We run contract warehouses and keep our trucks until they wear out; our own technicians repair them. We want a driverless pallet stacker that drives and stacks by itself among people on foot.

1. Carry 1,000 kg at a load centre of 500 mm, on pallets 800 or 1,000 mm wide and 1,200 mm deep, entered from the narrow side. The 800 mm pallet leaves 600 mm between its outer blocks and 100 mm of entry height.
2. Raise the top of the forks to at least 2,300 mm. Full lift with the rated load may take 30 s.
3. Pick up and set down at floor level and on racks with no leg or wheel under the pallet.
4. Tilt the forks at least 2° down and 4° up under load.
5. Turn with the larger pallet in a 3,000 mm aisle, 200 mm of clearance included.
6. Pass doorways 1,300 mm wide and 2,900 mm high with the forks low.
7. Weigh no more than 2,000 kg with its battery.
8. Travel at about 6 km/h on dry, level concrete.
9. Handle 300 pallets a day, 300 days a year, for ten years.
10. Meet ISO 3691-4. People must be able to stop it from either side, and someone on foot must be able to take over and drive it.
11. Charge itself at our docks, which press on the truck's right side, centred 275 mm above the floor, with 24 V and 60 A.
12. Let one technician change the battery without lifting gear. Take our spare forks, which hang on ISO 2328 class 2 bars.
13. We expect to buy 100 a year. This is a middle-priced machine: price counts, but so do repairs.

**Design reasoning**

**What the pallet does to the truck**

The hard case is 1,000 kg held ahead of the load wheels. The overhang is the load centre plus the wheel and its guard, and comes to 645 mm ahead of the load axle. To keep 250 kg on the drive end, 1,280 mm behind that axle, a 1,740 kg truck needs its centre of mass (645 × 1,000 + 1,280 × 250) / 1,740 = 555 mm behind the axle. Weight therefore belongs at the rear. The 200 kg battery stands 958 mm behind the load axle, and six 40 mm ballast plates of about 25 kg each lie under the deck.

**Why the forks reach, and why by scissors**

Legs that straddle a 1,000 mm pallet are too wide. Each wheel with its cheeks takes 150 mm, so 1,000 + 2 × 150 = 1,300 mm fills the doorway with no clearance at all. The legs stand 840 mm apart instead, and the forks carry the load out past them. The folded fork face is at 1,090 mm from the body's rear and the wheel guards end at 1,635 mm, which sets a reach of 550 mm.

A mast sliding along the legs could do this with less depth in front of the mast. But its four rails weigh 237 kg (3,808 mm² × 1,985 mm each), and moving them 550 mm takes 237 × 550 / 1,280 = 102 kg off the drive end. The legs would become tracks, and the navigation lidar would need its own portal. I keep the mast fixed and put a scissor reach on the carriage.

**A mast that passes the door**

A single-stage mast that lifts the forks from 66 to 2,300 mm needs 2,234 mm of travel, 540 mm between carriage rollers and one 128 mm roller, all starting 80 mm above the floor: 2,982 mm, too high for the door. Two stages of 1,985 mm rail fit. Two rams push the inner mast 1,250 mm, and two leaf chains double that at the forks.

The rails are 160 × 55 × 16 mm channels in S355. The load puts 9.81 kN × 1.365 m = 13.4 kNm on the mast and its own parts add about 3 kNm, so each rail bends at 8.2 kNm / 150 cm³ = 55 MPa. Open channels twist easily, so a 50 mm thick tie joins them just above the battery lid.

The mast hangs on two trunnions and is bolted at its foot. Shims at the foot set it plumb and shims at the trunnions take up the width, because welded frames do not come out true.

**Lifting force**

The rams see twice the carriage side plus the inner mast: (2 × 1,440 + 180) × 9.81 = 30.0 kN. Two 40 mm bores give 30.2 kN at 12 MPa and 35.2 kN at the 14 MPa relief setting. There is no margin at working pressure for friction in seals, rollers and chains. This stays open: the friction must be worked out and the bore settled before release. A larger bore needs more oil and a larger pump for the same speed. At 8 L/min the rams rise at 53 mm/s.

Each 30 mm rod stands 1,550 mm out of its gland at full lift. Taken as pinned at both ends it buckles at 34 kN, against 17.6 kN at relief pressure. But gland and piston keep its lower end upright in a barrel clamped to the upper tie, which cuts the buckling length to 0.7 of that: 34 / 0.7² = 69 kN. This is 3.9 times the load, and for a ram that holds a tonne near people about three times is usual. How firmly the clamp holds the barrel must still be checked.

**The scissors and their tracks**

The arms are 40 mm S355 plate, 700 mm from upper pivot to roller. Both upper pivots stay at one height, so the load travels level and the 50 mm cylinder works mainly against friction. Folded, its 2.6 kNm gives 2.6 / 0.696 = 3.7 kN at the forks.

At full reach the rear rollers stand only 325 mm below their pivots. The load alone gives 9.81 × 1.29 / (2 × 0.325) = 19.5 kN on each; with the moving parts it is about 23 kN. That would dent ordinary plate, so the rollers run in slots in 25 mm wear steel of 450 HB, ground after welding.

The tilt cylinder has a 70 mm bore and a shortest lever of 174 mm, which gives 8.0 kNm at 12 MPa. The load asks for 9.81 × 0.64 = 6.3 kNm, and the fork carriage itself for about 0.4. A valve flanged to the cylinder holds the load with no hose between.

A pressure sensor in that valve, on the piston side, feels weight and distance together. With the forks level the lever is 226 mm, so the rated load gives (6.3 + 0.4) kNm / 0.226 m / 3,848 mm² = 7.7 MPa. With the tips right down the piston rests on its base and the sensor can miss the load, so the controller levels the forks before it lifts.

**Legs, wheels and drive**

If all 2,740 kg stood on the load wheels, each would carry 13.4 kN. The 105 × 60 mm leg, without help from its gusset, bends at 13.4 × 0.855 / 63 cm³ = 182 MPa at its root.

One bought upright drive unit steers and drives on the centre line, with a sprung caster at each side. It gives 105 Nm at a 230 mm wheel, or 913 N; rolling at 2% takes 538 N. Turning the tyre on the spot should take about 9.81 kN × 0.7 × 0.025 m = 170 Nm with 1,000 kg on it. The 400 W servo, its 40:1 gearbox and a 5:1 gear pair are rated for 230 Nm.

The slewing bearing sits on a ground plate that is never welded. It stands on three washers, so a bent deck cannot distort it.

**Processes for a hundred trucks**

At this volume tooling does not pay on the frame. It is cut, folded and welded plate, with bores that must line up made after welding. Pins are 42CrMo4 alloy steel. Most sheet covers are folded; only the hood is vacuum-formed, on one cheap tool. Drive, pump, rollers, chains, forks, sensors and controllers are bought, so our buyer's technicians can replace them.

**Leads that move**

Two hoses and one lead cross a pulley on the inner mast to the carriage. From there two hoses and two leads follow the scissor arms from pivot to pivot, so reaching bends them without pulling. The drive motor's leads lie in a level loop that rolls as the motor steers. Leads that must get past the battery run over it or by its right end, which leaves it free to roll out to the left.

**Building and servicing**

The chassis is welded and painted first, then takes wheels, ballast, drive, pump and electrical panel. The outer mast and rams follow, then the inner mast, and the carriage with scissors and forks. Head box, leads, covers and tiller come next, and the battery and its door last.

To change the battery, the technician lifts off a door held by two pegs and a magnet, pulls the plug, removes one stop with two screws and rolls the battery onto a trolley.

**Check against the brief**

- Load of 1,000 kg at 500 mm: to be tested. Lifting uses all of the working pressure, and the 250 kg left on the drive end is an estimate to be weighed. An evenly loaded pallet 1,200 mm deep has its centre at 600 mm, so it may weigh only 1,000 × 645 / 745 = 866 kg; the buyer must say whether that is enough. With no driver to judge that, the pressure sensor on the tilt valve stops the lift at (1.1 × 6.3 + 0.4) kNm / 0.226 m / 3,848 mm² = 8.4 MPa. This is 10% over the rated load, so that friction and jolts do not stop the rated load itself. The extra 100 kg would take 100 × 645 / 1,280 = 50 kg off the drive end and leave 200 kg. One limit serves both loads, since 1,000 × 0.64 m and 866 × 0.74 m both come to about 640 kgm at the tilt pins.
- Pallets: met with the forks set 550 mm wide (553 over their sleeves, in a 600 mm opening) and lowered to 67.5 mm, for 100 mm of entry height. The 606 mm setting does not enter an 800 mm pallet. Between the legs that pallet has only 20 mm a side and the 1,000 mm one does not fit, so loads must be raised over the wheels before they are drawn in.
- Lift height: met, 66 + 2 × 1,250 = 2,566 mm against 2,300 mm. Lift time: to be tested; 24 s by calculation.
- No wheel under the pallet: to be tested. The fork face passes the guards by 5 mm and their screw heads by 0.6 mm. Welding errors can use that up, so the screws must be countersunk or the reach lengthened.
- Tilt: met, 3° down and 5° up against 2° and 4°, with 8.0 kNm for the 6.7 kNm needed.
- Aisle: met, 1,574 + 939 + 200 = 2,713 mm of 3,000 mm.
- Doorway: met, 1,156 mm over the axle heads and 2,572 mm to the lidar's top, for 1,300 × 2,900 mm.
- Mass: to be tested. The estimate is 1,740 kg; a rough sum of the assemblies comes to 1,910 kg.
- Speed: met with the drive end first, the way it travels. The drive wheel turns 830° a second: 830 / 360 × π × 0.23 m = 1.67 m/s, or 6 km/h. No scanner sees past the forks, so with them first the truck creeps at 0.3 m/s, and it must do so only over the last stretch to a pallet or rack, on marked floor kept clear of people. The brief has people on foot there too, so the buyer must be asked for such zones, or the fork end needs its own scanner. One fork length at both ends of 300 trips takes 600 × 1.15 / 0.3 = 2,300 s, or 38 minutes a day.
- 300 pallets a day: to be tested. Lifting them all to full height takes 300 × 37.5 kJ = 3.1 kWh before losses and driving. The battery holds 24 V × 210 Ah = 5.0 kWh, so the truck must charge between jobs. A dock gives 24 V × 60 A = 1.44 kW; whether the day leaves enough hours for that, with losses, driving and controls counted, has yet to be calculated.
- Life, 900,000 pallets: to be tested. The worst head weld has an estimated range of 66 MPa, good for about 3 million cycles. The weld at the leg's root still needs its own fatigue sum. The rear track rollers tilt up to about 0.25°, the limit for their type, and must be measured on the first truck; beyond it, arms or tracks need stiffening.
- ISO 3691-4: to be tested. There are two rear scanners, a pressure-sensitive edge and a stop button on each side, so stopping it from either side is met.
- Taking over on foot: met. Pulling the tiller into its driving range ends driverless travel.
- Dock, battery change and fork bars: met. The 24 V, 60 A brush plate is centred 275 mm up on the right side, the battery rolls out on its track, and the bars measure 406.5 mm for class 2's 407 mm. Plain spare forks hang on the bars but lack the photocells under the blades; whether the truck can stack by itself without them must be settled.
- Price: not costed.

The pressure sensor protects people, yet it is a single one, read through an ordinary module. Its limit must be tried with loads that are too heavy and too far out, and with the rated load too, because oil shut in on the rod side raises the reading, and whether one channel is enough must be settled under ISO 3691-4. Both hold up the release.

design.py (build123d, millimetres) builds the pieces and their assembly, and ends with product, the parts list, where each made piece names the folder of its shop programs. Its other words: bodies: what moves as one, the first standing still; joins: how the copies of a body hold; joints: a tree, each at 0 in the pose drawn; stops: copies that meet at the end of a range; loops: pins that close a linkage; couples: gears, screws, belts and cables; followers: pushed along until they touch; rolls: how it runs on the floor; springs: their two ends; cables: drawn only; order: each copy with the way it comes from, and how far; show: about six seconds of the product at work; along: threaded on before the wire is fixed; carries: the load of its use; yearly: how many are made in a year; spec: the ratings, loads, sizes and flows of such a product; drives: what moves each axis; tools: tool points with their payload. Part 1 of 7:

FILE: design.py
"""Autonomous walkie reach stacker, 1,000 kg at 500 mm: fixed two-stage mast, scissor reach, tilting forks.

X points to the forks, Y left, Z up. x = 0 is the rear face of the body.
"""
import functools
import math

from build123d import *


# ---- Body
BODY_HALF, REAR_HALF, FACET_X, CORNER_R = 425, 225, 115, 32
SKIRT_T, SKIRT_Z, DECK_Z, DECK_T = 10, 80, 320, 20
COVER_T, COVER_X, COVER_TOP = 2, 450, 745
TOP_Z, TOP_HALF, HOOD_X, HOOD_T, HOOD_TRAY = 830, 375, 280, 3, 8
BULKHEAD_X, BULKHEAD_T, EAR_HALF, EAR_TOP = 620, 20, 485, 680
FRONT_X = BULKHEAD_X + BULKHEAD_T
INNER_HALF = BODY_HALF - SKIRT_T
PLATE_T, PARTITION_X, FLOOR_Z, FLOOR_T = 12, 398, 100, 15
BRIDGE_Z = 740
CONSOLE_SCREW_Y, COVER_SCREW_Z, LID_TAB_X, LID_TAB_UP, LID_TAB_T = (-232, 0, 232), (376, 671), 497, 20, 4
PEG_D, PEG_L, PEG_IN, PEG_CHAMFER = 6, 50, 18, 1
PEG_Y, SIDE_WALL_X = BODY_HALF - COVER_T - PEG_D / 2, COVER_X + 2
SILL_Z, LINTEL_Z, DOOR_R, DOOR_PEG_X, DOOR_PEG_IN = 135, 710, 8, (485, 590), 8  # the battery's doorway, on the left
DOOR_GRIP, DOOR_GRIP_Z, MAGNET_X, MAGNET_Z = (12, 90), 570, 550, 727
LINTEL_Y = INNER_HALF - LID_TAB_T
HOOK_Y, HOOK_Z, HOOK_T, HOOK_W, HOOK_HOLE = 400, (345, 738), 4, 6, 8
HOOD_POST_X, HOOD_POST_Y = 170, 200
HOOD_POST_L = TOP_Z - HOOD_TRAY - HOOD_T - BRIDGE_Z
POST_SCREW_Y, BRIDGE_SCREW_Y = 14, 40
VENT_X, VENT_Z, VENT_L, VENT_W, VENT_PITCH, VENTS = 260, 574, 135, 7, 16.5, 6
FAN_X, FAN_Z, FAN_PITCH = 275, 635, 105
DECK_LINE = [(BODY_HALF - 1, COVER_TOP + 1.7), (TOP_HALF, TOP_Z), (-TOP_HALF, TOP_Z), (1 - BODY_HALF, COVER_TOP + 1.7)]
FACET_ANGLE = math.degrees(math.atan2(FACET_X, BODY_HALF - REAR_HALF))
SCANNER_ALONG, SCANNER_SCREW_Z, SCANNER_PITCH = 150, 152, (44, 34)
SCANNER_TOP, SCANNER_IN = 118, 52
ANTENNA_ALONG, ANTENNA_Z, ANTENNA_PITCH = 122, 592, 120
BRUSH_X, BRUSH_Z, BRUSH_PITCH = 535, 275, 140
BUMPER_Z, BUMPER_GAP, BUMPER_R, BUMPER_T, BUMPER_H, BUMPER_END = 110, 15, 150, 6, 30, 615
BUMPER_SCREW_X, BUMPER_SCREW_Y = (230, 560), 150
STOP_X, KEY_AT, GAUGE_AT = 313, (350, -180), (345, 180)
WINDOW, WINDOW_R, TRIM_T = (190, 368, 742, 803), 12, 3  # from and to in y and z, in partition and bulkhead
LANE_Y, RISER_Y, LIFT_HOSE_WAY = 380, 225, (-385, 272)  # beside the battery, up the mast, and through the bulkhead
CROSSING_X, CROSSING_CLAMP_Y, CROSSING_CLAMP_Z = FRONT_X + 8, (130, -80), 805  # pipes and harness change sides in front of the bulkhead
PIPE_Z, HARNESS_Z = (768, 781), (757, 749)
PIPE_D, PIPE_Y, PIPE_SCREW_Y, PIPE_CLAMP_Z, PIPE_CLIP_Z, LEAD_CLIP_Z = 10, (260, 244), 228, 868, (1180, 1490), 1250  # up the left ram
RISERS = [(668, -RISER_Y, 8), (668, -RISER_Y - 12, 7), (655, -RISER_Y - 11, 5), (655, -RISER_Y, 5), (661.5, -RISER_Y - 6, 5)]  # x, y, d
DRAIN_RISER, BAND = (647, -255, 4), (12, 0.8)
EDGE_LEAD_X, BOX_WAY_Z, BOX_WAY_D = 170, 1790, 50

# ---- Legs and load wheels
LEG_Y, LEG_W, LEG_Z, LEG_T, LEG_FLARE_X, LEG_END = 420, 105, 70, 60, 1215, 1350
LEG_TOP = LEG_Z + LEG_T
GUSSET_T, GUSSET_Y, KEEL_Y = 20, 478, 495
AXLE_X, WHEEL_D, WHEEL_W, HUB_D, AXLE_D, HUB_SCREW_R = 1495, 240, 95, 196, 40, 70
CHEEK_T, WHEEL_GAP, GUARD_X, GUARD_SCREW_Z = 20, 110, 1623, 105
WHEEL_Y = LEG_Y + CHEEK_T + WHEEL_GAP / 2
CHEEK_OUT = LEG_Y + 2 * CHEEK_T + WHEEL_GAP
WHEEL_BEARING, BEARING_INSET = (40, 80, 18), 9  # 6208
HUB_SPACER_L = WHEEL_W - 2 * (BEARING_INSET + WHEEL_BEARING[2])
AXLE_SPACER_L = (WHEEL_GAP - WHEEL_W) / 2 + BEARING_INSET

# ---- Drive, steering, casters, ballast
DRIVE_X, DRIVE_D, DRIVE_W, WHEEL_PCD = 215, 230, 75, 90
DRIVE_PLATE_T, DRIVE_PLATE_R, DRIVE_PLATE_PCD, DRIVE_PLATE_WASHER = 19, 165, 350, (17, 30, 3)
SEAT_Z = DECK_Z + DRIVE_PLATE_WASHER[2] + DRIVE_PLATE_T
SLEW_D, SLEW_RACE, SLEW_BORE, SLEW_H, SLEW_PCD, GEAR_PCD = 310, 250, 190, 32, 284, 220
GEAR_Z, GEAR_W, MODULE, GEAR_TEETH, PINION_TEETH, BACKLASH = SEAT_Z + 36, 25, 3, 90, 18, 0.2
MOTOR_FOOT, MOTOR_TOP, BRAKE_H, BRAKE_PCD, ENCODER_PITCH = 362, 570, 48, 112, 66
ANGLE_TEETH, ANGLE_WHEEL_W, ANGLE_ENCODER_TURN, ANGLE_ENCODER, ANGLE_PITCH = 36, 10, 124, (58, 34), 134
ANGLE_R = MODULE * (GEAR_TEETH + ANGLE_TEETH) / 2
PHASE_R, PHASE_ANGLES, MOTOR_CLAMP_ANGLE, MOTOR_CLAMP_SCREWS, MOTOR_CLAMP_H = 75, (0, -20, -40), 60, (35, 49), 42
STEER_WAYS = [(PHASE_R, 630, 10), (PHASE_R, 641, 10), (PHASE_R, 652, 10), (62, 646, 5), (62, 634, 5)]  # radius, z, d: phases, brake, encoder
STEER_LOOP, BRIDGE_CLAMP_X, BRIDGE_CLAMP_SCREWS, BRIDGE_CLAMP_H = (105, 130), 190, (150, 166), 106  # the loop's centre in x and y
PINION_ANGLE, PINION_R = -120, MODULE * (GEAR_TEETH + PINION_TEETH) / 2
STEER_PLATE_Z, STEER_FLANGE, STEER_SHAFT_D = GEAR_Z + 40, 92, 19
STEER_POSTS, INDEX_AT = [(45, 78), (45, -78), (80, 0)], (-66, 56)  # from the pinion, x outward
STEER_PILOT, POST_SEAT, POST_SPIGOT_L, POST_WASHER, SLEW_DOWEL, SLEW_DOWEL_ANGLE = 70, 15, 5, (10.5, 28, 4), (8, 30), 45
GEAR_SINK, VANE_R, VANE_T, VANE_ARC, VANE_SCREW_ANGLES, INDEX_DROP = (18, 10.5), (98, 122), 5, 105, (-112.5, -157.5), 9
INDEX_ANGLE = PINION_ANGLE + math.degrees(math.atan2(INDEX_AT[1], PINION_R + INDEX_AT[0]))
CASTER_X, CASTER_Y, CASTER_D, CASTER_TRAIL, CASTER_PITCH = 270, 300, 125, 45, (105, 80)
BALLAST_T, BALLAST_PLATES, BALLAST_BOLT, SCANNER_WAY = 40, 3, (58, 200), (140, 325)
CASTER_TOP = DECK_Z - DECK_T - BALLAST_PLATES * BALLAST_T

# ---- Supply, hydraulics and controls
BATTERY, BATTERY_X, BATTERY_PLUG, BATTERY_PLUG_Z, CELLS, CELL_PITCH = (160, 750, 560), 537, (70, 140, 34), 590, 12, 61
ROLLER_BED, BED_ROLLER_D, BED_ROLLERS, BED_PITCH, BED_SCREW_Y = (140, 740, 40), 32, 8, 100, 300
BATTERY_Z, BATTERY_STOP, BATTERY_SCREW_PITCH = FLOOR_Z + ROLLER_BED[2], (120, 68, 30), 80
BATTERY_STOP_Y = BATTERY[1] / 2 + 1
BATTERY_SCREW_Y, BATTERY_GUIDE, BATTERY_GUIDE_Z = BATTERY_STOP_Y + BATTERY_STOP[2] / 2, (45, 10, 560), (200, 620)
PUMP_X, PUMP_Y, PUMP_Z, PUMP_PITCH, VALVE_Y = 315, -315, 530, 164, (47, 12, -23, -58)
PANEL_T, PANEL_SCREWS = 8, [(105, 380), (400, 380), (400, 570), (105, 648)]
PANEL_X = PARTITION_X - PANEL_T
TRACTION, DRIVER, FUSE, CONVERTER = (170, 140, 70), (120, 70, 45), (120, 30, 30), (120, 56, 40)
CONTACTOR, CHARGE_CONTACTOR = (90, 60, 70), (80, 55, 60)
TRACTION_AT, STEER_DRIVER_AT, PUMP_DRIVER_AT, CONVERTER_AT = (320, 660), (165, 695), (165, 495), (165, 415)
MAIN_CONTACTOR_AT, CHARGE_CONTACTOR_AT, FUSE_AT, BOARD_AT = (365, 520), (275, 520), (330, 420), (165, 595)
BRANCH_FUSES_AT, STEER_FUSE_AT = (330, 462), (315, 385)
PANEL_UNITS = [(TRACTION, TRACTION_AT), (DRIVER, STEER_DRIVER_AT), (DRIVER, PUMP_DRIVER_AT), (CONVERTER, CONVERTER_AT),
               (CONTACTOR, MAIN_CONTACTOR_AT), (CHARGE_CONTACTOR, CHARGE_CONTACTOR_AT), (FUSE, FUSE_AT), (FUSE, BRANCH_FUSES_AT),
               (FUSE, STEER_FUSE_AT)]
BOARD, BOARD_T, BOARD_PITCH, BOARD_SPACER, STUD_PITCH = (120, 90), 1.6, (110, 80), 8, 26
BOARD_PLUGS = {"left stop": (-45, 36), "mast": (-18, 36), "right stop": (12, 36), "tiller": (33, 36), "tiller sensor": (38, 22), "horn": (52, 22),
               "brake": (51, 6), "main coil": (-48, -20), "charge coil": (-45, -36), "drives": (-27, -36), "supply": (-10, -36), "edge": (1, -36),
               "scanners": (21, -36), "valves": (43, -36)}
COMPUTER, SAFETY, NETWORK = (220, 130, 70), (130, 110, 60), (110, 80, 35)
COMPUTER_AT, SAFETY_AT, NETWORK_AT = (-170, 1890), (90, 1890), (225, 1890)
BOX_UNITS = [(COMPUTER, COMPUTER_AT), (SAFETY, SAFETY_AT), (NETWORK, NETWORK_AT)]
HORN_AT = (-150, 640)

# ---- Tiller
TILLER_BEARING, TILLER_BEARING_Z = (35, 72, 17), (-8, 36)  # 6207, above the bridge's top
HOUSING_D, HOUSING_H, HOUSING_SPIGOT, HOUSING_PCD = 124, 55, 84, 104
HOUSING_GROOVE, HOUSING_CLIP_T, HOUSING_CLIP_Z = (75, 2.65), 2.5, TILLER_BEARING_Z[0] + TILLER_BEARING[2]  # DIN 472 72
WAVE_SPRING, FRICTION_T = (60, 71, 3), 2  # 340 N on bronze at 35 mm radius: the tiller turns against 2.4 Nm
FRICTION_Z = TILLER_BEARING_Z[1] + TILLER_BEARING[2] + WAVE_SPRING[2]
SENSOR_PITCH, SENSOR_H, SENSOR_BORE, ROTOR_D, ROTOR_HUB = 130, 22, 20, 28, (34, 10)
TILLER_TURN, TILLER_FOLD, SPINDLE_PCD = 90, 70, 30
STOP_PIN, STOP_PIN_R, STOP_PIN_IN, SPINDLE_COLLAR, COLLAR_H = (12, 35), 50, 18, 79, 19
STOP_PIN_Z = FRICTION_Z + FRICTION_T + COLLAR_H / 2
STOP_PIN_ANGLE = TILLER_TURN + math.degrees(math.asin(STOP_PIN[0] / STOP_PIN_R))
TILLER_BASE_Z, TILLER_BASE_T, TILLER_X, PIVOT_RISE, TILLER_PIN_D = 838, 10, 75, 40, 16
TILLER_Z = TILLER_BASE_Z + TILLER_BASE_T + PIVOT_RISE
TILLER_TUBE, TILLER_NECK, TILLER_TUBE_TOP = (40, 70, 3), 1160, 1215
TILLER_GRIP = TILLER_TUBE[1] + 2 + 2 * TILLER_BASE_T
TILLER_FOOT, FOOT_MITRE, FOLD_STOP_BACK = 33, 30, 33
FOLD_STOP_H = PIVOT_RISE - (TILLER_TUBE[0] / 2 - FOLD_STOP_BACK * math.cos(math.radians(TILLER_FOLD))) / math.sin(math.radians(TILLER_FOLD))
BUFFER_PLATE_X, BUFFER_PLATE_T, BUFFER_Y, BUFFER_RISE = 48, 8, 20, 26  # from the fold's pivot
DAMPER_TIP, DAMPER_Y, DAMPER_DIP, DAMPER_STROKE, STRIKER_LEAN = (27, 33), -22, 30, 10, 7  # the damper lies along the striker's arc
DAMPER_POST, DAMPER_POST_T = (28, 44), 20  # from and to, along the damper
DRIVE_ZONE, FOLD_CAM_R, FOLD_CAM_T, FOLD_SWITCH_GAP = (12, 58), 42, 10, 1.5  # outside this part of the fold the truck brakes
SPRING_R, SPRING_HALF, SPRING_WIRE, SPRING_LEG, HEAD_SCREW_Z = 13.5, 27.5, 5, 70, 1190
BIGHT_X, BIGHT_Y, BIGHT_Z = (205, 147), 42, 866  # under the cap, the slack that the tiller's lead takes up in folding
CAP_SCREWS = [(60, 0), (-10, 62), (-10, -62)]
TILLER_COVER_TOP, HORN_KEY, HORN_KEY_Z, LIFT_KEY, LIFT_KEY_Y, LIFT_KEY_Z = 1325, (70, 42, 9), 1318, (34, 22, 5), 90, 1260

# ---- Mast
RAIL_W, RAIL_H, RAIL_T, RAIL_L = 160, 55, 16, 1985
OUTER_X, OUTER_Y, OUTER_Z = 775, 345, 70
INNER_X, INNER_Y, INNER_Z = 790, 285, 90
MAST_REAR = OUTER_X - RAIL_W / 2
OUTER_TOP, INNER_TOP = OUTER_Z + RAIL_L, INNER_Z + RAIL_L
STROKE, RAISED = 1250, 35
ROLLER_D, ROLLER_W, STUB_D, STUB_SHOULDER = RAIL_W - 2 * RAIL_T - 0.4, 34, 40, 7
INNER_ROLLER_Z, CARRIAGE_ROLLER_Z = (165, 765), (215, 755)
STUB_SPIGOT = (16, 6)
STUB_SEAT, STUB_END, STUB_TIP, STUB_LEAD = STUB_D + 0.01, STUB_SHOULDER + ROLLER_W - 6, STUB_D - 2, 1.5  # 40 k6 for the mast roller
CARRIAGE_STOP_Z = (CARRIAGE_ROLLER_Z[0] - RAISED - ROLLER_D / 2 - 9, CARRIAGE_ROLLER_Z[1] + STROKE - RAISED + ROLLER_D / 2 + 9)
TRUNNION_X, TRUNNION_Z, TRUNNION_D, STAND_Y, STAND_T, CAP_H, CAP_PITCH = 740, 725, 40, 440, 30, 40, 76
STAND_SCREW_Z, STAND_FRONT_SCREW_Z, RAIL_PLUG_Z = (409, 560), (380, 427), 1700
RAIL_FOOT_X, RAIL_FOOT_PLUG_Z, RAIL_SCREW_Z = 825, 126, 256
RAIL_PLUGS = [(OUTER_X, RAIL_PLUG_Z), (RAIL_FOOT_X, RAIL_FOOT_PLUG_Z)]
FOOT_Z, FOOT_SCREW_Z, FOOT_SCREW_Y = 170, 140, (-220, -100, 100, 220)
FOOT_SHIM, FOOT_HOLE, FOOT_WASHER = 5, 22, (17, 45, 6)  # shims and wide holes take 3 either way between mast and chassis
TRUNNION_SHIM, RAM_SPIGOT = 3, 12
FOOT_X, FOOT_TOP = FRONT_X + FOOT_SHIM, FOOT_Z + RAIL_W / 2
TIE_T, TIE_REAR, TIE_HALF, UPPER_TIE_Z, MID_TIE_Z, STAY_Y = 25, 500, 375, 1645, 840, 300
RIB_T, RIB_H, TIE_GUSSET_H, TIE_END = 15, 45, 120, 760
MID_TIE_FRONT, MID_TIE_W, MID_TIE_T = FRONT_X - 4, 40, 50
BEAM_T, SHEAVE_X, SHEAVE_Z, CHAIN_R, CHAIN_Y, SHEAVE_W, SHEAVE_PIN_D = 40, 655, 1965, 50, 195, 48, 25
HOSE_PITCH, ANCHOR_Z, SHEAVE_GRIP = 15, 430, SHEAVE_W + 1 + 2 * PLATE_T
CLAMP_H, CLAMP_Z, CLAMP_PITCH, HARNESS_SCREW_Y = 24, 472, 100, -195
RAM_X, RAM_Y, RAM_D, RAM_BORE, ROD_D = (FRONT_X + MAST_REAR) / 2, 300, 50, 40, 30
MID_TIE_Y, MID_TIE_RELIEF = RAM_Y + RAM_D / 2 + 5, 10
BASE_H, PISTON_H, GLAND_IN, GLAND_OUT, PORT_Z, RING_Z, BAND_Z = 50, 80, 50, 20, 22, 32, 60
COLLAR_D, GLAND_SEAT, GLAND_GROOVE, WIPER, BONDED_SEAL = 52, 45, (47.5, 1.85), (38, 5), (12.7, 18, 1.5)
U_CUP, ROD_IN, MOUTH_D, MOUTH_L, LEAD_IN, DRAIN_DROP = (30, 8), 8, 41, 48, 15, 42
BARREL_Z = FOOT_TOP + BASE_H
BARREL_L = PISTON_H + STROKE + GLAND_IN
PISTON_Z, BARREL_TOP = BARREL_Z + RAISED, BARREL_Z + BARREL_L
ROD_Z, ROD_TOP = PISTON_Z + PISTON_H - ROD_IN, INNER_TOP - BEAM_T
SWITCH_X, SWITCH_Z, SWITCH_PITCH = 810, 1650, 160
LEVER_PIVOT, LEVER_TIP, LEVER_ROLLER_D, LEVER_SWING, SWITCH_TRAVEL = (0, -43), (-72, -38), 22, 20, 15
CAM_TOP = SWITCH_Z + LEVER_TIP[1] - LEVER_ROLLER_D / 2 + SWITCH_TRAVEL - (STROKE - RAISED)  # trips the switch just under full height

# ---- Carriage, scissors and head
CARRIAGE_Y, TRACK_T, SIDE_T, CARRIAGE_REAR, CARRIAGE_TOP = 200, 25, 20, 728, 1000
CARRIAGE_TIE, CARRIAGE_TIE_X, CARRIAGE_TIE_Z = (30, 16), 855, 886
PIVOT_SCREW_LEAN = 25  # the rear pivots' set screws lean back, so that a straight driver passes the tie
ARM_L, ARM_T, ARM_END_R, ARM_MID_R, INNER_ARM_Y, OUTER_ARM_Y = 700, 40, 38, 62, 113, 156
REAR_PIVOT_X, FRONT_PIVOT_X, PIVOT_Z, REACH = 850, 920, 830, 550
FOLDED, SPREAD = (math.degrees(math.asin((FRONT_PIVOT_X - REAR_PIVOT_X + out) / ARM_L)) for out in (0, REACH))
TRACK_LOW, TRACK_HIGH = (PIVOT_Z - ARM_L * math.cos(math.radians(a)) for a in (FOLDED, SPREAD))
CROSSING = ((REAR_PIVOT_X + FRONT_PIVOT_X) / 2, (PIVOT_Z + TRACK_LOW) / 2)
PIN_D, BUSH_D, BOSS_D, BOSS_L, BOSS_SPIGOT = 30, 34, 59, 46, 44
CENTRE_D, CENTRE_BUSH_D, CENTRE_HEAD_T, CENTRE_PCD, CENTRE_SHIM, THRUST_WASHER = 60, 65, 7, 34, (45, 55, 1), (60.3, 90, 3)
CENTRE_PRESS, HEAD_SINK, CAP_SINK = 0.06, (82, CENTRE_HEAD_T), (93, CENTRE_HEAD_T + THRUST_WASHER[2])  # head and cap lie flush in the arms
CENTRE_SEAT_L, CENTRE_BUSH_L = ARM_T - HEAD_SINK[1], ARM_T - CAP_SINK[1]
TRACK_BORE, TRACK_D, TRACK_W = 25, 62, 25  # NUTR 2562
TRACK_SEAT, TRACK_COLLAR, SLOT_W, SLOT_L, SLOT_Z = 40, 4, TRACK_D + 0.2, TRACK_HIGH - TRACK_LOW + 6, (TRACK_LOW + TRACK_HIGH) / 2
STUB_COLLAR_D, STUB_CAP = 59, (54, 8)
HEAD_Y, HEAD_CHEEK_Y, HEAD_CHEEK_T, HEAD_CHEEK_Z, HEAD_FRONT, HEAD_TOP, HEAD_SCREW_X = 84, 250, 30, 700, 960, 883, 905
HEAD_REAR, HEAD_NECK, HEAD_BEAM_T, HEAD_BEAM_Z, HEAD_RIB_Z = 825, 884, 30, (630, 810), 790
HEAD_HALF, HEAD_FACE = HEAD_CHEEK_Y + HEAD_CHEEK_T, HEAD_FRONT + HEAD_BEAM_T
HEAD_FRONT_SCREWS = [(y, 747) for y in (-238, 0, 238)]
TUBE_ON_ARM, EYE_ON_ARM, CROSS_TUBE_D, CROSS_TUBE_T = (150, -15), (200, 35), 45, 8
LUG_RISE, LUG_Y, EYE_W, CYLINDER_PIN_D = 35, 12.5, 24, 20
REACH_FOOT = (CARRIAGE_REAR + SIDE_T + LUG_RISE, 250)
TILT_X, TILT_Z, TILT_DOWN, TILT_UP, TILT_GROOVE_D = 950, 755, 3, 5, 26
HANGER_Y, SHELF_X, SHELF_Z, SHELF_T, SEAM_OFF, REACH_WIRE_Y = HEAD_HALF + 1, 833, 405, 40, 12, -68
SELECTOR_AT, REACH_ENCODER_AT, LIFT_ENCODER_Y, ENCODER_FOOT = (100, 420), (-90, 430), -130, 84
WIRE_POST_Z, WIRE_POST_L = 700, 44
REACH_BORE, TILT_BORE, REACH_PORT_Z, WORKING_BAR, RELIEF_BAR = 50, 70, (44, 80), 120, 140
NODE, NODE_AT, JUNCTION, JUNCTION_AT = (130, 60, 30), (-105, 280), (130, 50, 26), (-115, 215)
TILT_VALVE, TILT_VALVE_AT, TILT_VALVE_PITCH = (56, 88, 28), (44, 76), (40, 36)  # on the barrel's pad: out from its axis, and along it
LIFT_SWITCH_AT, LIFT_SWITCH_H, REACH_SWITCH_AT, REACH_SWITCH_H = (-250, 304), 50, (-176, 620), 88  # each ends 8 from its target
LOOP_Y, LOOP_D, LOOP_OFF = (50, 66), 9, 12  # hoses on the left, leads on the right
LOOP_CLAMP_Z, LOOP_CLAMP_HALF, LOOP_CLAMP_SCREWS = (905, 720), 75, (25, -25)  # on carriage and head
LOOP_ON_ARM, ARM_CLAMP_SCREWS, ARM_CLAMP_L, ARM_CLAMP_FOOT = (212, -54), (-30, -12), 72, 16

# ---- Fork carriage (ISO 2328 class 2: 407 over the bars, 16 lip), forks and backrest
APRON_X, APRON_T, APRON_HALF, APRON_Z, CLASS_2_H, LIP, LIP_H = 1020, 30, 390, 168, 407, 16, 14
BAR_UNDER = 0.5  # height and lips are milled this far under their sizes: 407 is +0 to -1
APRON_FACE, APRON_TOP, APRON_LOW, REBATE = APRON_X + APRON_T, APRON_Z + CLASS_2_H, APRON_Z + BAR_UNDER, APRON_T - LIP + BAR_UNDER
TILT_FOOT, TILT_EYE = (903, SHELF_Z - LUG_RISE), (APRON_X - LUG_RISE, 220)
FORK_L, FORK_W, FORK_T, SHANK_T, FORK_Y, FORK_Z, SHANK_TOP, TAPER_L, TIP_T = 1150, 100, 35, 40, 253, 136, 620, 540, 12
TIP_BEVEL, TIP_ANGLE, TAPER_ANGLE = 20, 35, math.degrees(math.atan2(FORK_T - TIP_T, TAPER_L))
FORK_FACE = APRON_FACE + SHANK_T
FORK_SETTINGS, LATCH_IN, LATCH_HOLE = (225, FORK_Y, 290), 7, 10  # 550, 606 and 680 over the forks
HEEL_R, HOOK_PLAY = 20, 0.3
SLEEVE_FROM, SLEEVE_TO, SLEEVE_T, SLEEVE_EDGE, SLEEVE_RAMP = 25, 950, 1.5, 0.2, 8
PHOTOCELL_X, PHOTOCELL_DROP, SIGHT_W, GROOVE_W, GROOVE_DROP, GROOVE_TOP = 925, 9, 14, 5.5, 13.5, 190
APRON_UNIT, TILT_SENSOR_AT, SENSOR_BOX_AT = (80, 36, 28), (50, 530), (-50, 530)
REST_X, REST_W, REST_T, REST_Z, REST_TOP, REST_R, REST_BAR_Z = 1037, 50, 10, 160, 1027, 20, 714
REST_UPRIGHT_Y, REST_SCREW_Z, REST_HOLE_Z = (-235, -78, 78, 235), (222, 515), 176
CAMERA_Z, CAMERA_SCREWS = 410, (136, 40)

# ---- Head box, post and screen
BOX_X, BOX_HALF, BOX_Z, BOX_TOP, BOX_SHOULDER, BOX_TOP_HALF, BOX_T, RIM_T = 350, 375, 1752, 2045, 1950, 305, 3, 4
BOX_FRONT_T = 6
BOX_FRONT_X = TIE_REAR - BOX_FRONT_T
BOX_LID_SCREWS = [(y, 2029) for y in (-250, -70, 70, 250)] + [(y, 1768) for y in (-293, 293)]
BOX_SCREW_Z, SIDE_LAMP_AT, INDICATOR_AT, LAMP_PITCH, INDICATOR_PITCH = (1800, 1960), (426, 1915), (470, 1825), 80, 50
BOX_VENT_Y, BOX_VENT_Z, BOX_VENT_L, BOX_VENT_W, BOX_VENT_PITCH, BOX_VENTS = 145, 1900, 210, 4, 27.5, 8
RESET_AT, SERVICE_SOCKET_AT, TERMINAL_AT, TERMINAL_PITCH = (406, 1807), (406, 1843), (392, 1778), 25
POST_X, POST_W, POST_TOP = 400, 60, 2410
POST_BOX, POST_BOX_X, LIDAR_X, LIDAR_PITCH, TOP_LAMP_Z, BRACKET_Z = (162, 180, 100), 381, 360, 44, 2432, 2472
POST_BOX_REAR, POST_BOX_TOP = POST_BOX_X - POST_BOX[0] / 2, POST_TOP + POST_BOX[2]
BRACKET_LINE = [(0, -16), (0, 22), (-97, 2), (-77, -52)]
SCREEN_BOX, SCREEN_X, SCREEN_BOX_Z, SCREEN_RISE, SCREEN, SCREEN_PITCH = (250, 255, 75), 715, 1117, 36, (218, 138), (180, 150)
SCREEN_BACK_SCREW_X, PAN_SCREW_IN, PAN_SCREW_PITCH = (740, 810), 18, 56

# ---- Standard parts
PITCH = {3: 0.5, 4: 0.7, 5: 0.8, 6: 1, 8: 1.25, 10: 1.5, 12: 1.75, 16: 2, 20: 2.5}
CLEAR = {3: 3.4, 4: 4.5, 5: 5.5, 6: 6.6, 8: 9, 10: 11, 12: 13.5, 16: 17.5}
CAP_HEAD = {3: (5.5, 2.5), 4: (7, 3), 5: (8.5, 4), 6: (10, 5), 8: (13, 6), 10: (16, 8), 12: (18, 10), 16: (24, 14)}  # ISO 4762: head, key
BUTTON_HEAD = {3: (5.7, 2), 4: (7.6, 2.5), 5: (9.5, 3), 6: (10.5, 4), 8: (14, 5), 10: (17.5, 6)}  # ISO 7380: head, key
CIRCLIP = {16: (15.2, 1), 20: (19, 1.2), 25: (23.9, 1.2), 30: (28.6, 1.5), 35: (33, 1.5), 40: (37.5, 1.75)}  # DIN 471: groove, thickness
CLIP_GROOVE = {1: 1.3, 1.2: 1.3, 1.5: 1.6, 1.75: 2}
SHIM_D, SHIM_PACK = {16: 22, 20: 28, 25: 35, 30: 42, 40: 50}, 2  # DIN 988; a pack is made up to take what plates and welds leave
CLINCH = {5: (6.4, 8.7, 2), 6: (8.7, 11, 4)}  # self-clinching nuts: hole, body, height
RUN = 0.05  # a running fit's clearance, off the shaft
SPIGOT_UNDER = 0.02  # a locating spigot's clearance, off the spigot
DOWEL_OVER, DOWEL_UNDER = 0.01, 0.03  # ISO 8734 dowels are m6, and their holes are made with undersize reamers

SIDES = (1, -1)  # left, right
AHEAD, BACK, LEFT, RIGHT, UP, DOWN = (1, 0, 0), (-1, 0, 0), (0, 1, 0), (0, -1, 0), (0, 0, 1), (0, 0, -1)
ON_BASE = (Align.CENTER, Align.CENTER, Align.MIN)
CUT = Mode.SUBTRACT


# ---- Places
def at(x=0.0, y=0.0, z=0.0, turn=0.0):
    return Location((x, y, z), (0, 0, turn))


def facing(point, way, x_dir=None):
    return Location(Plane(point, x_dir=x_dir, z_dir=way))


def beside(side, y, t, x=0.0, z=0.0):
    """An upright plate along the truck, t thick, with its inner face y from the centre line."""
    return facing((x, y + t if side > 0 else -y, z), RIGHT, AHEAD)


def across(x, y=0.0, z=0.0):
    return facing((x, y, z), AHEAD, LEFT)


def rearward(x, y, z):
    return facing((x, y, z), BACK, RIGHT)


def outward(side, x, y, z):
    """Z away from the centre line, Y up."""
    return facing((x, side * y, z), (0, side, 0), (-side, 0, 0))


def inward(side, x, y, z):
    return facing((x, side * y, z), (0, -side, 0), (side, 0, 0))


def flipped(x=0.0, y=0.0, z=0.0):
    return facing((x, y, z), DOWN, AHEAD)


def on_facet(side, along, z):
    """On a slanted rear facet of the body: Z out of it, Y up."""
    s, c = math.sin(math.radians(FACET_ANGLE)), math.cos(math.radians(FACET_ANGLE))
    return facing((along * s, side * (REAR_HALF + along * c), z), (-c, side * s, 0), (-side * s, -c, 0))


def on_chamfer(side, x):
    """In the middle of the deck's chamfer: Z out of it."""
    return facing((x, side * (BODY_HALF + TOP_HALF) / 2, (COVER_TOP + TOP_Z) / 2), (0, side * (TOP_Z - COVER_TOP), BODY_HALF - TOP_HALF), AHEAD)


def on_box_side(side, x, z):
    return outward(side, x, BOX_HALF, z)


def against_pin(d, angle, t=PLATE_T, centre=(0, 0)):
    """Where a set screw in the edge of a plate meets the pin that passes it: Z out of the pin."""
    return facing((*polar((d - RUN) / 2, angle, *centre), t / 2), (*polar(1, angle), 0))


def four(a, b, x=0.0, y=0.0):
    return [(x + i * a / 2, y + j * b / 2) for i in SIDES for j in SIDES]


def two(a, x=0.0, y=0.0):
    return [(x + i * a / 2, y) for i in SIDES]


def polar(r, angle, x=0.0, y=0.0):
    return (x + r * math.cos(math.radians(angle)), y + r * math.sin(math.radians(angle)))


def ring(pcd, count, start=0.0, x=0.0, y=0.0):
    return [polar(pcd / 2, start + k * 360 / count, x, y) for k in range(count)]


def unit_screws(size, x=0.0, y=0.0):
    """The fixing holes of a cased electrical unit."""
    return four(size[0] - 14, size[1] - 14, x, y) if size[1] >= 100 else two(size[0] - 14, x, y)


def switch_screws(x=0.0, y=0.0):
    """In the foot of a block-shaped safety switch."""
    return two(16, x, y + 32)


def studs_of(size, count):
    pitch = min(STUD_PITCH, (size[0] - 44) // (count - 1))
    return [((k - (count - 1) / 2) * pitch, size[1] / 4 if size[1] > 60 else 0) for k in range(count)]


def socket_row(size):
    return 8 - 0.38 * size[1]


def on_arm(point, angle):
    """Where a point of the inner arm (along, ahead) lies in x and z when the arm stands at this angle from plumb."""
    s, c = math.sin(math.radians(angle)), math.cos(math.radians(angle))
    return (REAR_PIVOT_X + point[0] * s + point[1] * c, PIVOT_Z - point[0] * c + point[1] * s)


def on_inner_arm(side, y, t):
    """A plate that swings with the inner arms: X down the arm, Y ahead."""
    return beside(side, y, t, REAR_PIVOT_X, PIVOT_Z) * at(turn=FOLDED - 90)


def tilted(point, angle):
    """Where a point of the fork carriage lies when the fork tips are raised by this angle."""
    dx, dz = point[0] - TILT_X, point[1] - TILT_Z
    return polar(math.hypot(dx, dz), math.degrees(math.atan2(dz, dx)) + angle, TILT_X, TILT_Z)


def between(foot, eye):
    """A cylinder from its foot pin to its eye pin: Z along it, Y along the pins."""
    way = Vector(eye[0] - foot[0], 0, eye[1] - foot[1])
    return facing((foot[0], 0, foot[1]), way, Vector(LEFT).cross(way))


REACH_EYE = on_arm(EYE_ON_ARM, FOLDED)
REACH_CLOSED = math.dist(REACH_FOOT, REACH_EYE)
REACH_STROKE = math.dist(REACH_FOOT, on_arm(EYE_ON_ARM, SPREAD)) - REACH_CLOSED
TILT_CLOSED, TILT_LEVEL, TILT_OPEN = (math.dist(TILT_FOOT, tilted(TILT_EYE, a)) for a in (-TILT_DOWN, 0, TILT_UP))
REACH_RAM_AT, TILT_RAM_AT = between(REACH_FOOT, REACH_EYE), between(TILT_FOOT, TILT_EYE)
TILT_LEVER = abs(Plane(between(TILT_FOOT, tilted(TILT_EYE, -TILT_DOWN))).to_local_coords(Vector(TILT_X, 0, TILT_Z)).X)  # shortest with the tips down
TILT_VALVE_SEAT = outward(1, 0, *TILT_VALVE_AT)
PRESSURE_PORT = facing((-TILT_VALVE[0] / 2, -32, TILT_VALVE[2] / 2), BACK, UP)  # in the tilt valve's rear, between its screws and its end
PRESSURE_AT = TILT_RAM_AT * TILT_VALVE_SEAT * PRESSURE_PORT
PUMP, SELECTOR = at(PUMP_X, PUMP_Y, PUMP_Z), across(CARRIAGE_REAR + SIDE_T, *SELECTOR_AT)
STEERING = at(*polar(PINION_R, PINION_ANGLE, DRIVE_X), 0, PINION_ANGLE)
PINION_PLACE = STEERING * at(z=GEAR_Z - 1, turn=180 / PINION_TEETH)
ANGLE_PLACE = at(*polar(ANGLE_R, ANGLE_ENCODER_TURN, DRIVE_X), SEAT_Z, ANGLE_ENCODER_TURN - 90)
MOTOR_CLAMP = at(DRIVE_X, 0, MOTOR_TOP + BRAKE_H, MOTOR_CLAMP_ANGLE)
DRIVE_PLATE_SCREWS = ring(DRIVE_PLATE_PCD, 3, 60, DRIVE_X)
POST_BOX_PLACE = flipped(POST_BOX_X, 0, POST_BOX_TOP)
SCREEN_PLACE = inward(-1, SCREEN_X, OUTER_Y + SCREEN_BOX[2], SCREEN_BOX_Z)
BRACKET_PLACE = at(POST_BOX_REAR, 0, BRACKET_Z)
BRACKET_TIP = Vector(BRACKET_LINE[3]) - Vector(BRACKET_LINE[2])
CAMERA_SEAT = facing((BRACKET_LINE[2][0] + 0.6 * BRACKET_TIP.X, 0, BRACKET_LINE[2][1] + 0.6 * BRACKET_TIP.Y), (BRACKET_TIP.Y, 0, -BRACKET_TIP.X),
                     RIGHT)
PHOTOCELL_SEAT = facing((PHOTOCELL_X, -PHOTOCELL_DROP, FORK_W / 2), RIGHT, AHEAD)  # parallel to the blade's top
HANGER_SCREW_SEAT, TILLER_SCREW_SEAT = against_pin(SHEAVE_PIN_D, -90), against_pin(TILLER_PIN_D, 90, TILLER_BASE_T)
LUG_SCREW_SEAT, LEVER_SCREW_SEAT = against_pin(CYLINDER_PIN_D, -70), against_pin(CYLINDER_PIN_D, 90, centre=EYE_ON_ARM)
LUG_PLACES = [beside(s, LUG_Y, PLATE_T, *pin) * way for pin, way in ((REACH_FOOT, at()), (TILT_FOOT, at(turn=-90)),
                                                                    (TILT_EYE, facing((0, 0, PLATE_T), DOWN, BACK))) for s in SIDES]
LEVER_PLACES = [on_inner_arm(s, LUG_Y, PLATE_T) for s in SIDES]
CYLINDER_SCREW_SEATS = [place * LUG_SCREW_SEAT for place in LUG_PLACES]
CYLINDER_SCREW_SEATS[2:2] = [place * LEVER_SCREW_SEAT for place in LEVER_PLACES]
DAMPER_LINE = at(*DAMPER_TIP, DAMPER_POST_T / 2, -DAMPER_DIP)  # in its post, about the fold's pivot: X along the damper
DAMPER_POST_PLACE = beside(1, DAMPER_Y - DAMPER_POST_T / 2, DAMPER_POST_T, TILLER_X, TILLER_Z)
DAMPER_PLACE = DAMPER_POST_PLACE * DAMPER_LINE * across(0)
EDGE_LEAD = outward(1, EDGE_LEAD_X, BODY_HALF, BUMPER_Z)
HORN_KEY_SEAT = across(23, 0, HORN_KEY_Z)
LID_SCREWS = [on_chamfer(s, BULKHEAD_X + BULKHEAD_T / 2) for s in SIDES]
LID_TAB_SCREWS = [on_chamfer(s, LID_TAB_X) * at(0, -s * LID_TAB_UP) for s in SIDES]
BUMPER_SCREWS = [outward(s, x, BODY_HALF, BUMPER_Z) for s in SIDES for x in BUMPER_SCREW_X] + [rearward(0, s * BUMPER_SCREW_Y, BUMPER_Z) for s in SIDES]


# ---- Features of a sketch
def outline(*points, mode=Mode.ADD):
    Polygon(*points, align=None, mode=mode)


def about_y(*half):
    """Points that run up one side of a shape that is symmetric about the sketch's Y axis, and down the other."""
    return [*half, *((-x, y) for x, y in reversed(half))]


def about_x(*half):
    return [*half, *((x, -y) for x, y in reversed(half))]


def patch(x0, x1, y0, y1, r=0.0, mode=Mode.ADD):
    with Locations(((x0 + x1) / 2, (y0 + y1) / 2)):
        RectangleRounded(x1 - x0, y1 - y0, r, mode=mode) if r else Rectangle(x1 - x0, y1 - y0, mode=mode)


def holes(d, *places):
    with Locations(*places):
        Circle(d / 2, mode=CUT)


def windows():
    """Hoses and leads pass here, over the battery."""
    for s in SIDES:
        patch(*sorted(s * y for y in WINDOW[:2]), *WINDOW[2:], WINDOW_R, CUT)


def link(a, ra, b, rb):
    """Two circles and the straight flanks between them."""
    way = math.degrees(math.atan2(b[1] - a[1], b[0] - a[0]))
    spread = math.degrees(math.acos((ra - rb) / math.dist(a, b)))
    outline(polar(ra, way + spread, *a), polar(ra, way - spread, *a), polar(rb, way - spread, *b), polar(rb, way + spread, *b))
    for centre, r in ((a, ra), (b, rb)):
        with Locations(centre):
            Circle(r)


def sector(r, start, end):
    """A slice of a disc, between two angles."""
    with BuildSketch(mode=Mode.PRIVATE) as slice_:
        with BuildLine():
            Polyline(polar(r, start), (0, 0), polar(r, end))
            CenterArc((0, 0), r, start, end - start)
        make_face()
    return slice_.sketch


def round_off(sketch, r, *corners):
    fillet([sketch.vertices().sort_by_distance((*corner, 0))[0] for corner in corners], r)


def inset(points, t):
    """An open line moved t to its left."""
    normals = [Vector(a[1] - b[1], b[0] - a[0]).normalized() for a, b in zip(points, points[1:])]
    moves = [(m + n) / (1 + m.dot(n)) * t for m, n in zip([normals[0], *normals], [*normals, normals[-1]])]
    return [(x + move.X, y + move.Y) for (x, y), move in zip(points, moves)]


def folded(points, t, r, plane=Plane.XY):
    """The section of sheet, t thick with inside radius r, whose metal lies left of a line through these corners."""
    with BuildSketch(plane) as section:
        with BuildLine():
            FilletPolyline(*inset(points, t / 2), radius=r + t / 2)
        trace(line_width=t)
    return section.sketch


def body_line(front):
    """The body in plan, from its left side round the rear to its right."""
    return about_x((front, BODY_HALF), (FACET_X, BODY_HALF), (0, REAR_HALF))


# ---- Features of a solid
def block(x0, x1, y0, y1, z0, z1, r=0.0, mode=Mode.ADD):
    with BuildSketch(Plane.XY.offset(z0)) as base:
        patch(x0, x1, y0, y1, r)
    extrude(base.sketch, z1 - z0, dir=UP, mode=mode)


def rod(d, length, *places, mode=Mode.ADD):
    """Round stock from each place along its Z."""
    with Locations(*places):
        Cylinder(d / 2, length, align=ON_BASE, mode=mode)


def bore(d, depth, *places):
    """A hole into the face at each place."""
    rod(d, depth + 1, *[place * at(z=-depth) for place in places], mode=CUT)


def tapped(d, depth, *places):
    """A blind thread, drilled three pitches deeper."""
    bore(d, depth, *places)
    bore(d - PITCH[d], depth + 3 * PITCH[d], *places)


def set_screw_hole(seat):
    """M6, from a plate's edge to its pin."""
    rod(6, 30, seat * at(z=-2), mode=CUT)


def turned(*profile, mode=Mode.ADD):
    """Revolves a half section of (diameter, z) about Z."""
    with BuildSketch(Plane.XZ) as section:
        outline(*((d / 2, z) for d, z in profile))
    revolve(section.sketch, Axis.Z, mode=mode)


def hexagon(flats, z0, z1, mode=Mode.ADD):
    with BuildSketch(Plane.XY.offset(z0)) as section:
        RegularPolygon(flats / 2, 6, major_radius=False)
    extrude(section.sketch, z1 - z0, dir=UP, mode=mode)


def spur_teeth(teeth):
    """The section of an involute gear of 20 degrees, with a tooth on +X."""
    pitch_r = MODULE * teeth / 2
    base_r, root_r, tip_r = pitch_r * math.cos(math.radians(20)), pitch_r - 1.25 * MODULE, pitch_r + MODULE
    involute = lambda r: math.tan(math.acos(min(base_r / r, 1))) - math.acos(min(base_r / r, 1))
    half = lambda r: math.degrees((math.pi * MODULE - BACKLASH) / (4 * pitch_r) + involute(pitch_r) - involute(r))
    start_r = max(base_r, root_r + 0.3 * MODULE)
    toe = half(start_r) + math.degrees((0.06 + 3 / teeth) * MODULE / root_r)
    with BuildSketch() as section:
        with BuildLine():
            for a in (k * 360 / teeth for k in range(teeth)):
                for s in SIDES:
                    Line(polar(root_r, a + s * toe), polar(root_r + 0.3 * MODULE, a + s * half(start_r)))
                    if start_r > root_r + 0.31 * MODULE:
                        Line(polar(root_r + 0.3 * MODULE, a + s * half(start_r)), polar(start_r, a + s * half(start_r)))
                    ThreePointArc(*(polar(r, a + s * half(r)) for r in (start_r, pitch_r, tip_r)))
                Line(polar(tip_r, a - half(tip_r)), polar(tip_r, a + half(tip_r)))
                Line(polar(root_r, a + toe), polar(root_r, a + 360 / teeth - toe))
        make_face()
    return section.sketch


# ---- Pieces that several sizes share
def spacer(outside, inside, length):
    with BuildPart() as part:
        turned((inside + 0.6, 0), (outside - 1, 0), (outside, 0.5), (outside, length - 0.5), (outside - 1, length), (inside + 0.6, length),
               (inside, length - 0.3), (inside, 0.3))
    return part.part


def headed_pin(d, grip, head=4):
    """Head under z = 0; beyond the grip there is room for a pack of shims, and then a DIN 471 groove."""
    root, clip = CIRCLIP[d]
    shank, near = d - RUN, grip + SHIM_PACK + 0.1
    far = near + CLIP_GROOVE[clip]
    with BuildPart() as part:
        turned((0, -head), (d + 7, -head), (d + 9, 1 - head), (d + 9, 0), (shank, 0), (shank, near), (root, near), (root, far), (shank, far),
               (shank, far + 1.5), (shank - 2, far + 2.5), (0, far + 2.5))
    return part.part


def channel(length, high=RAIL_H):
    """Mast profile: its back on y = 0, open to +Y."""
    with BuildSketch() as section:
        patch(-RAIL_W / 2, RAIL_W / 2, 0, high)
        patch(RAIL_T - RAIL_W / 2, RAIL_W / 2 - RAIL_T, RAIL_T, high, mode=CUT)
    extrude(section.sketch, length)


def flat_bar(w, t, length):
    with BuildPart() as part:
        with BuildSketch():
            Rectangle(w, t)
        extrude(amount=length)
    return part.part


def pan(size):
    """A cover of 2 mm sheet with four folded walls: its face on z = 0, open to +Z, with screw holes in the walls across Y."""
    (l, w, h), t = size, COVER_T
    extrude(folded([(-w / 2, h), (-w / 2, 0), (w / 2, 0), (w / 2, h)], t, t, Plane.YZ), l / 2 - 3 * t, both=True)
    extrude(folded([(-l / 2, h), (-l / 2, 0), (l / 2, 0), (l / 2, h)], t, t, Plane.XZ), w / 2 - 3 * t, both=True)
    for s in SIDES:
        block(-l / 2, l / 2, *sorted((s * w / 2, s * (w / 2 - t))), 3 * t, h)
        block(*sorted((s * l / 2, s * (l / 2 - t))), t + 0.3 - w / 2, w / 2 - t - 0.3, 3 * t, h)
    bore(CLEAR[3], t + 1, *pan_screws(size))


def pan_screws(size):
    return [outward(s, x, size[1] / 2, size[2] - PAN_SCREW_IN) for s in SIDES for x, _ in two(PAN_SCREW_PITCH)]


def pan_back(size):
    """The 3 mm back of that cover, in the cover's coordinates, with two tapped flanges."""
    l, w, h = size[0] - 4 * COVER_T, size[1] - 2 * COVER_T, size[2]
    extrude(folded([(w / 2, h - 30), (w / 2, h), (-w / 2, h), (-w / 2, h - 30)], BOX_T, BOX_T, Plane.YZ), l / 2, both=True)
    bore(3, COVER_T + BOX_T + 1, *pan_screws(size))

# ---- Chassis
def make_bulkhead():
    with BuildPart() as part:
        with BuildSketch() as sketch:
            outline(*about_y((LEG_Y - 40, 60), (LEG_Y, 40), (LEG_Y + LEG_W, 40), (LEG_Y + LEG_W, LEG_TOP + 10), (EAR_HALF + 10, 240), (EAR_HALF, 260),
                             (EAR_HALF, EAR_TOP), (BODY_HALF, EAR_TOP), (BODY_HALF, COVER_TOP - 1), (BODY_HALF - 3, COVER_TOP - 1),
                             *inset(DECK_LINE, COVER_T)[:2]))
            round_off(sketch, 25, *((s * EAR_HALF, EAR_TOP) for s in SIDES))
            round_off(sketch, 10, *DECK_LINE[1:3])
            holes(16, *((y, FOOT_SCREW_Z) for y in FOOT_SCREW_Y))
            windows()
            holes(6, *((y, CROSSING_CLAMP_Z) for y in CROSSING_CLAMP_Y), (LIFT_ENCODER_Y, WIRE_POST_Z), *switch_screws(*LIFT_SWITCH_AT))
            holes(36, LIFT_HOSE_WAY)
        extrude(amount=BULKHEAD_T)
        with Locations(*(flipped(s * (STAND_Y + STAND_T / 2), z) for s in SIDES for z in STAND_SCREW_Z)):  # flush: the battery passes them
            CounterSinkHole(CLEAR[10] / 2, 11.3, BULKHEAD_T, 90)
        tapped(6, 14, *(across(BULKHEAD_X).inverse() * place * at(z=-COVER_T) for place in LID_SCREWS))
    return part.part


def make_skirt():
    with BuildPart() as part:
        extrude(folded(body_line(BULKHEAD_X), SKIRT_T, CORNER_R - SKIRT_T, Plane.XY.offset(SKIRT_Z)), DECK_Z - SKIRT_Z, dir=UP)
        bore(6, SKIRT_T + 1, *BUMPER_SCREWS)
        bore(CLEAR[6], SKIRT_T + 1, *(on_facet(s, SCANNER_ALONG, SCANNER_SCREW_Z) * at(*p) for s in SIDES for p in four(*SCANNER_PITCH)))
        brush = outward(-1, BRUSH_X, BODY_HALF, BRUSH_Z)
        bore(6, SKIRT_T + 1, *(brush * at(*p) for p in two(BRUSH_PITCH)))
        bore(40, SKIRT_T + 1, brush)
        bore(8, SKIRT_T + 1, EDGE_LEAD)
        with BuildSketch(Plane.XZ.offset(-BODY_HALF)):
            patch(SIDE_WALL_X, FRONT_X, SILL_Z, COVER_TOP, DOOR_R)
        extrude(amount=SKIRT_T, mode=CUT)
        bore(PEG_D + 1, DOOR_PEG_IN + 3, *(at(x, PEG_Y, SILL_Z) for x in DOOR_PEG_X))
    return part.part


def make_deck():
    with BuildPart() as part:
        with BuildSketch() as sketch:
            line = inset(body_line(PARTITION_X), SKIRT_T)
            outline(*line)
            round_off(sketch, CORNER_R - SKIRT_T + 2, *line[1:-1])
            holes(SLEW_RACE + 12, (DRIVE_X, 0))
            holes(12, *(p for s in SIDES for p in four(*CASTER_PITCH, CASTER_X, s * CASTER_Y)))
            holes(16, *((BALLAST_BOLT[0], s * BALLAST_BOLT[1]) for s in SIDES), *DRIVE_PLATE_SCREWS)
            holes(30, *((SCANNER_WAY[0], s * SCANNER_WAY[1]) for s in SIDES))
        extrude(amount=DECK_T)
    return part.part


SLEW_DOWELS = [polar((SLEW_D + SLEW_DOWEL[0]) / 2, s * SLEW_DOWEL_ANGLE, DRIVE_X) for s in SIDES]  # against the ring's outside


def make_drive_plate():
    """The slewing ring's seat: ground flat and never welded. It stands on three washers, so that the deck cannot bend it.
    The ring's dowels and the seats of the steering posts are reamed in one jig: they set the gears' centre distance."""
    axis = (DRIVE_X, 0)
    posts, ears = ([tuple((place * at(*p)).position)[:2] for p in points]
                   for place, points in ((STEERING, STEER_POSTS), (ANGLE_PLACE, two(ANGLE_PITCH))))
    with BuildPart() as part:
        with BuildSketch() as sketch:
            corners = [(DRIVE_X + DRIVE_PLATE_R, 75), (312, 180), (150, 212), (70, 175), (22, 100), (22, -150), (82, -232), (192, -240),
                       (210, -195), (312, -180), (DRIVE_X + DRIVE_PLATE_R, -75)]
            outline(*corners)
            round_off(sketch, 20, *corners)
            holes(SLEW_RACE + 6, axis)
            holes(10, *ring(SLEW_PCD, 8, 22.5, *axis), *posts)
            holes(SLEW_DOWEL[0] - DOWEL_UNDER, *SLEW_DOWELS)
            holes(CLEAR[16], *DRIVE_PLATE_SCREWS)
            holes(5, *ears)
        extrude(amount=DRIVE_PLATE_T)
        bore(POST_SEAT, POST_SPIGOT_L + 1, *(at(*p, DRIVE_PLATE_T) for p in posts))
        with Locations(*(flipped(*p, DRIVE_PLATE_T - POST_SPIGOT_L - 1) for p in posts)):
            Cone(POST_SEAT / 2, 0, 0.3 * POST_SEAT, align=ON_BASE, mode=CUT)
    return part.part


def make_partition():
    with BuildPart() as part:
        with BuildSketch():
            outline(*about_y((INNER_HALF, SKIRT_Z), (INNER_HALF, COVER_TOP), (TOP_HALF - 6, TOP_Z - COVER_T)))
            windows()
            holes(6, *PANEL_SCREWS, HORN_AT)
            holes(10, *two(PUMP_PITCH, PUMP_Y, PUMP_Z))
            holes(HOOK_HOLE, *((HOOK_Y, z) for z in HOOK_Z))
            holes(CLEAR[6], *two(2 * BRIDGE_SCREW_Y, 0, BRIDGE_Z - PLATE_T / 2))
        extrude(amount=PLATE_T)
        tapped(6, 14, *(facing((y, TOP_Z - COVER_T, PLATE_T / 2), LEFT) for y in CONSOLE_SCREW_Y))
    return part.part


def make_battery_floor():
    with BuildPart() as part:
        with BuildSketch():
            patch(PARTITION_X + PLATE_T, BULKHEAD_X, -INNER_HALF, INNER_HALF)
            holes(10, *four(BATTERY_SCREW_PITCH, 2 * BATTERY_SCREW_Y, BATTERY_X))
            holes(8, *((BATTERY_X, s * BED_SCREW_Y) for s in SIDES))
        extrude(amount=FLOOR_T)
    return part.part


def make_battery_guide():
    """On the partition; its mitred end leads the battery in."""
    with BuildPart() as part:
        add(flat_bar(*BATTERY_GUIDE))
        split(bisect_by=Plane(at(z=BATTERY_GUIDE[0] / 2) * Rot(0, -45, 0)))
    return part.part
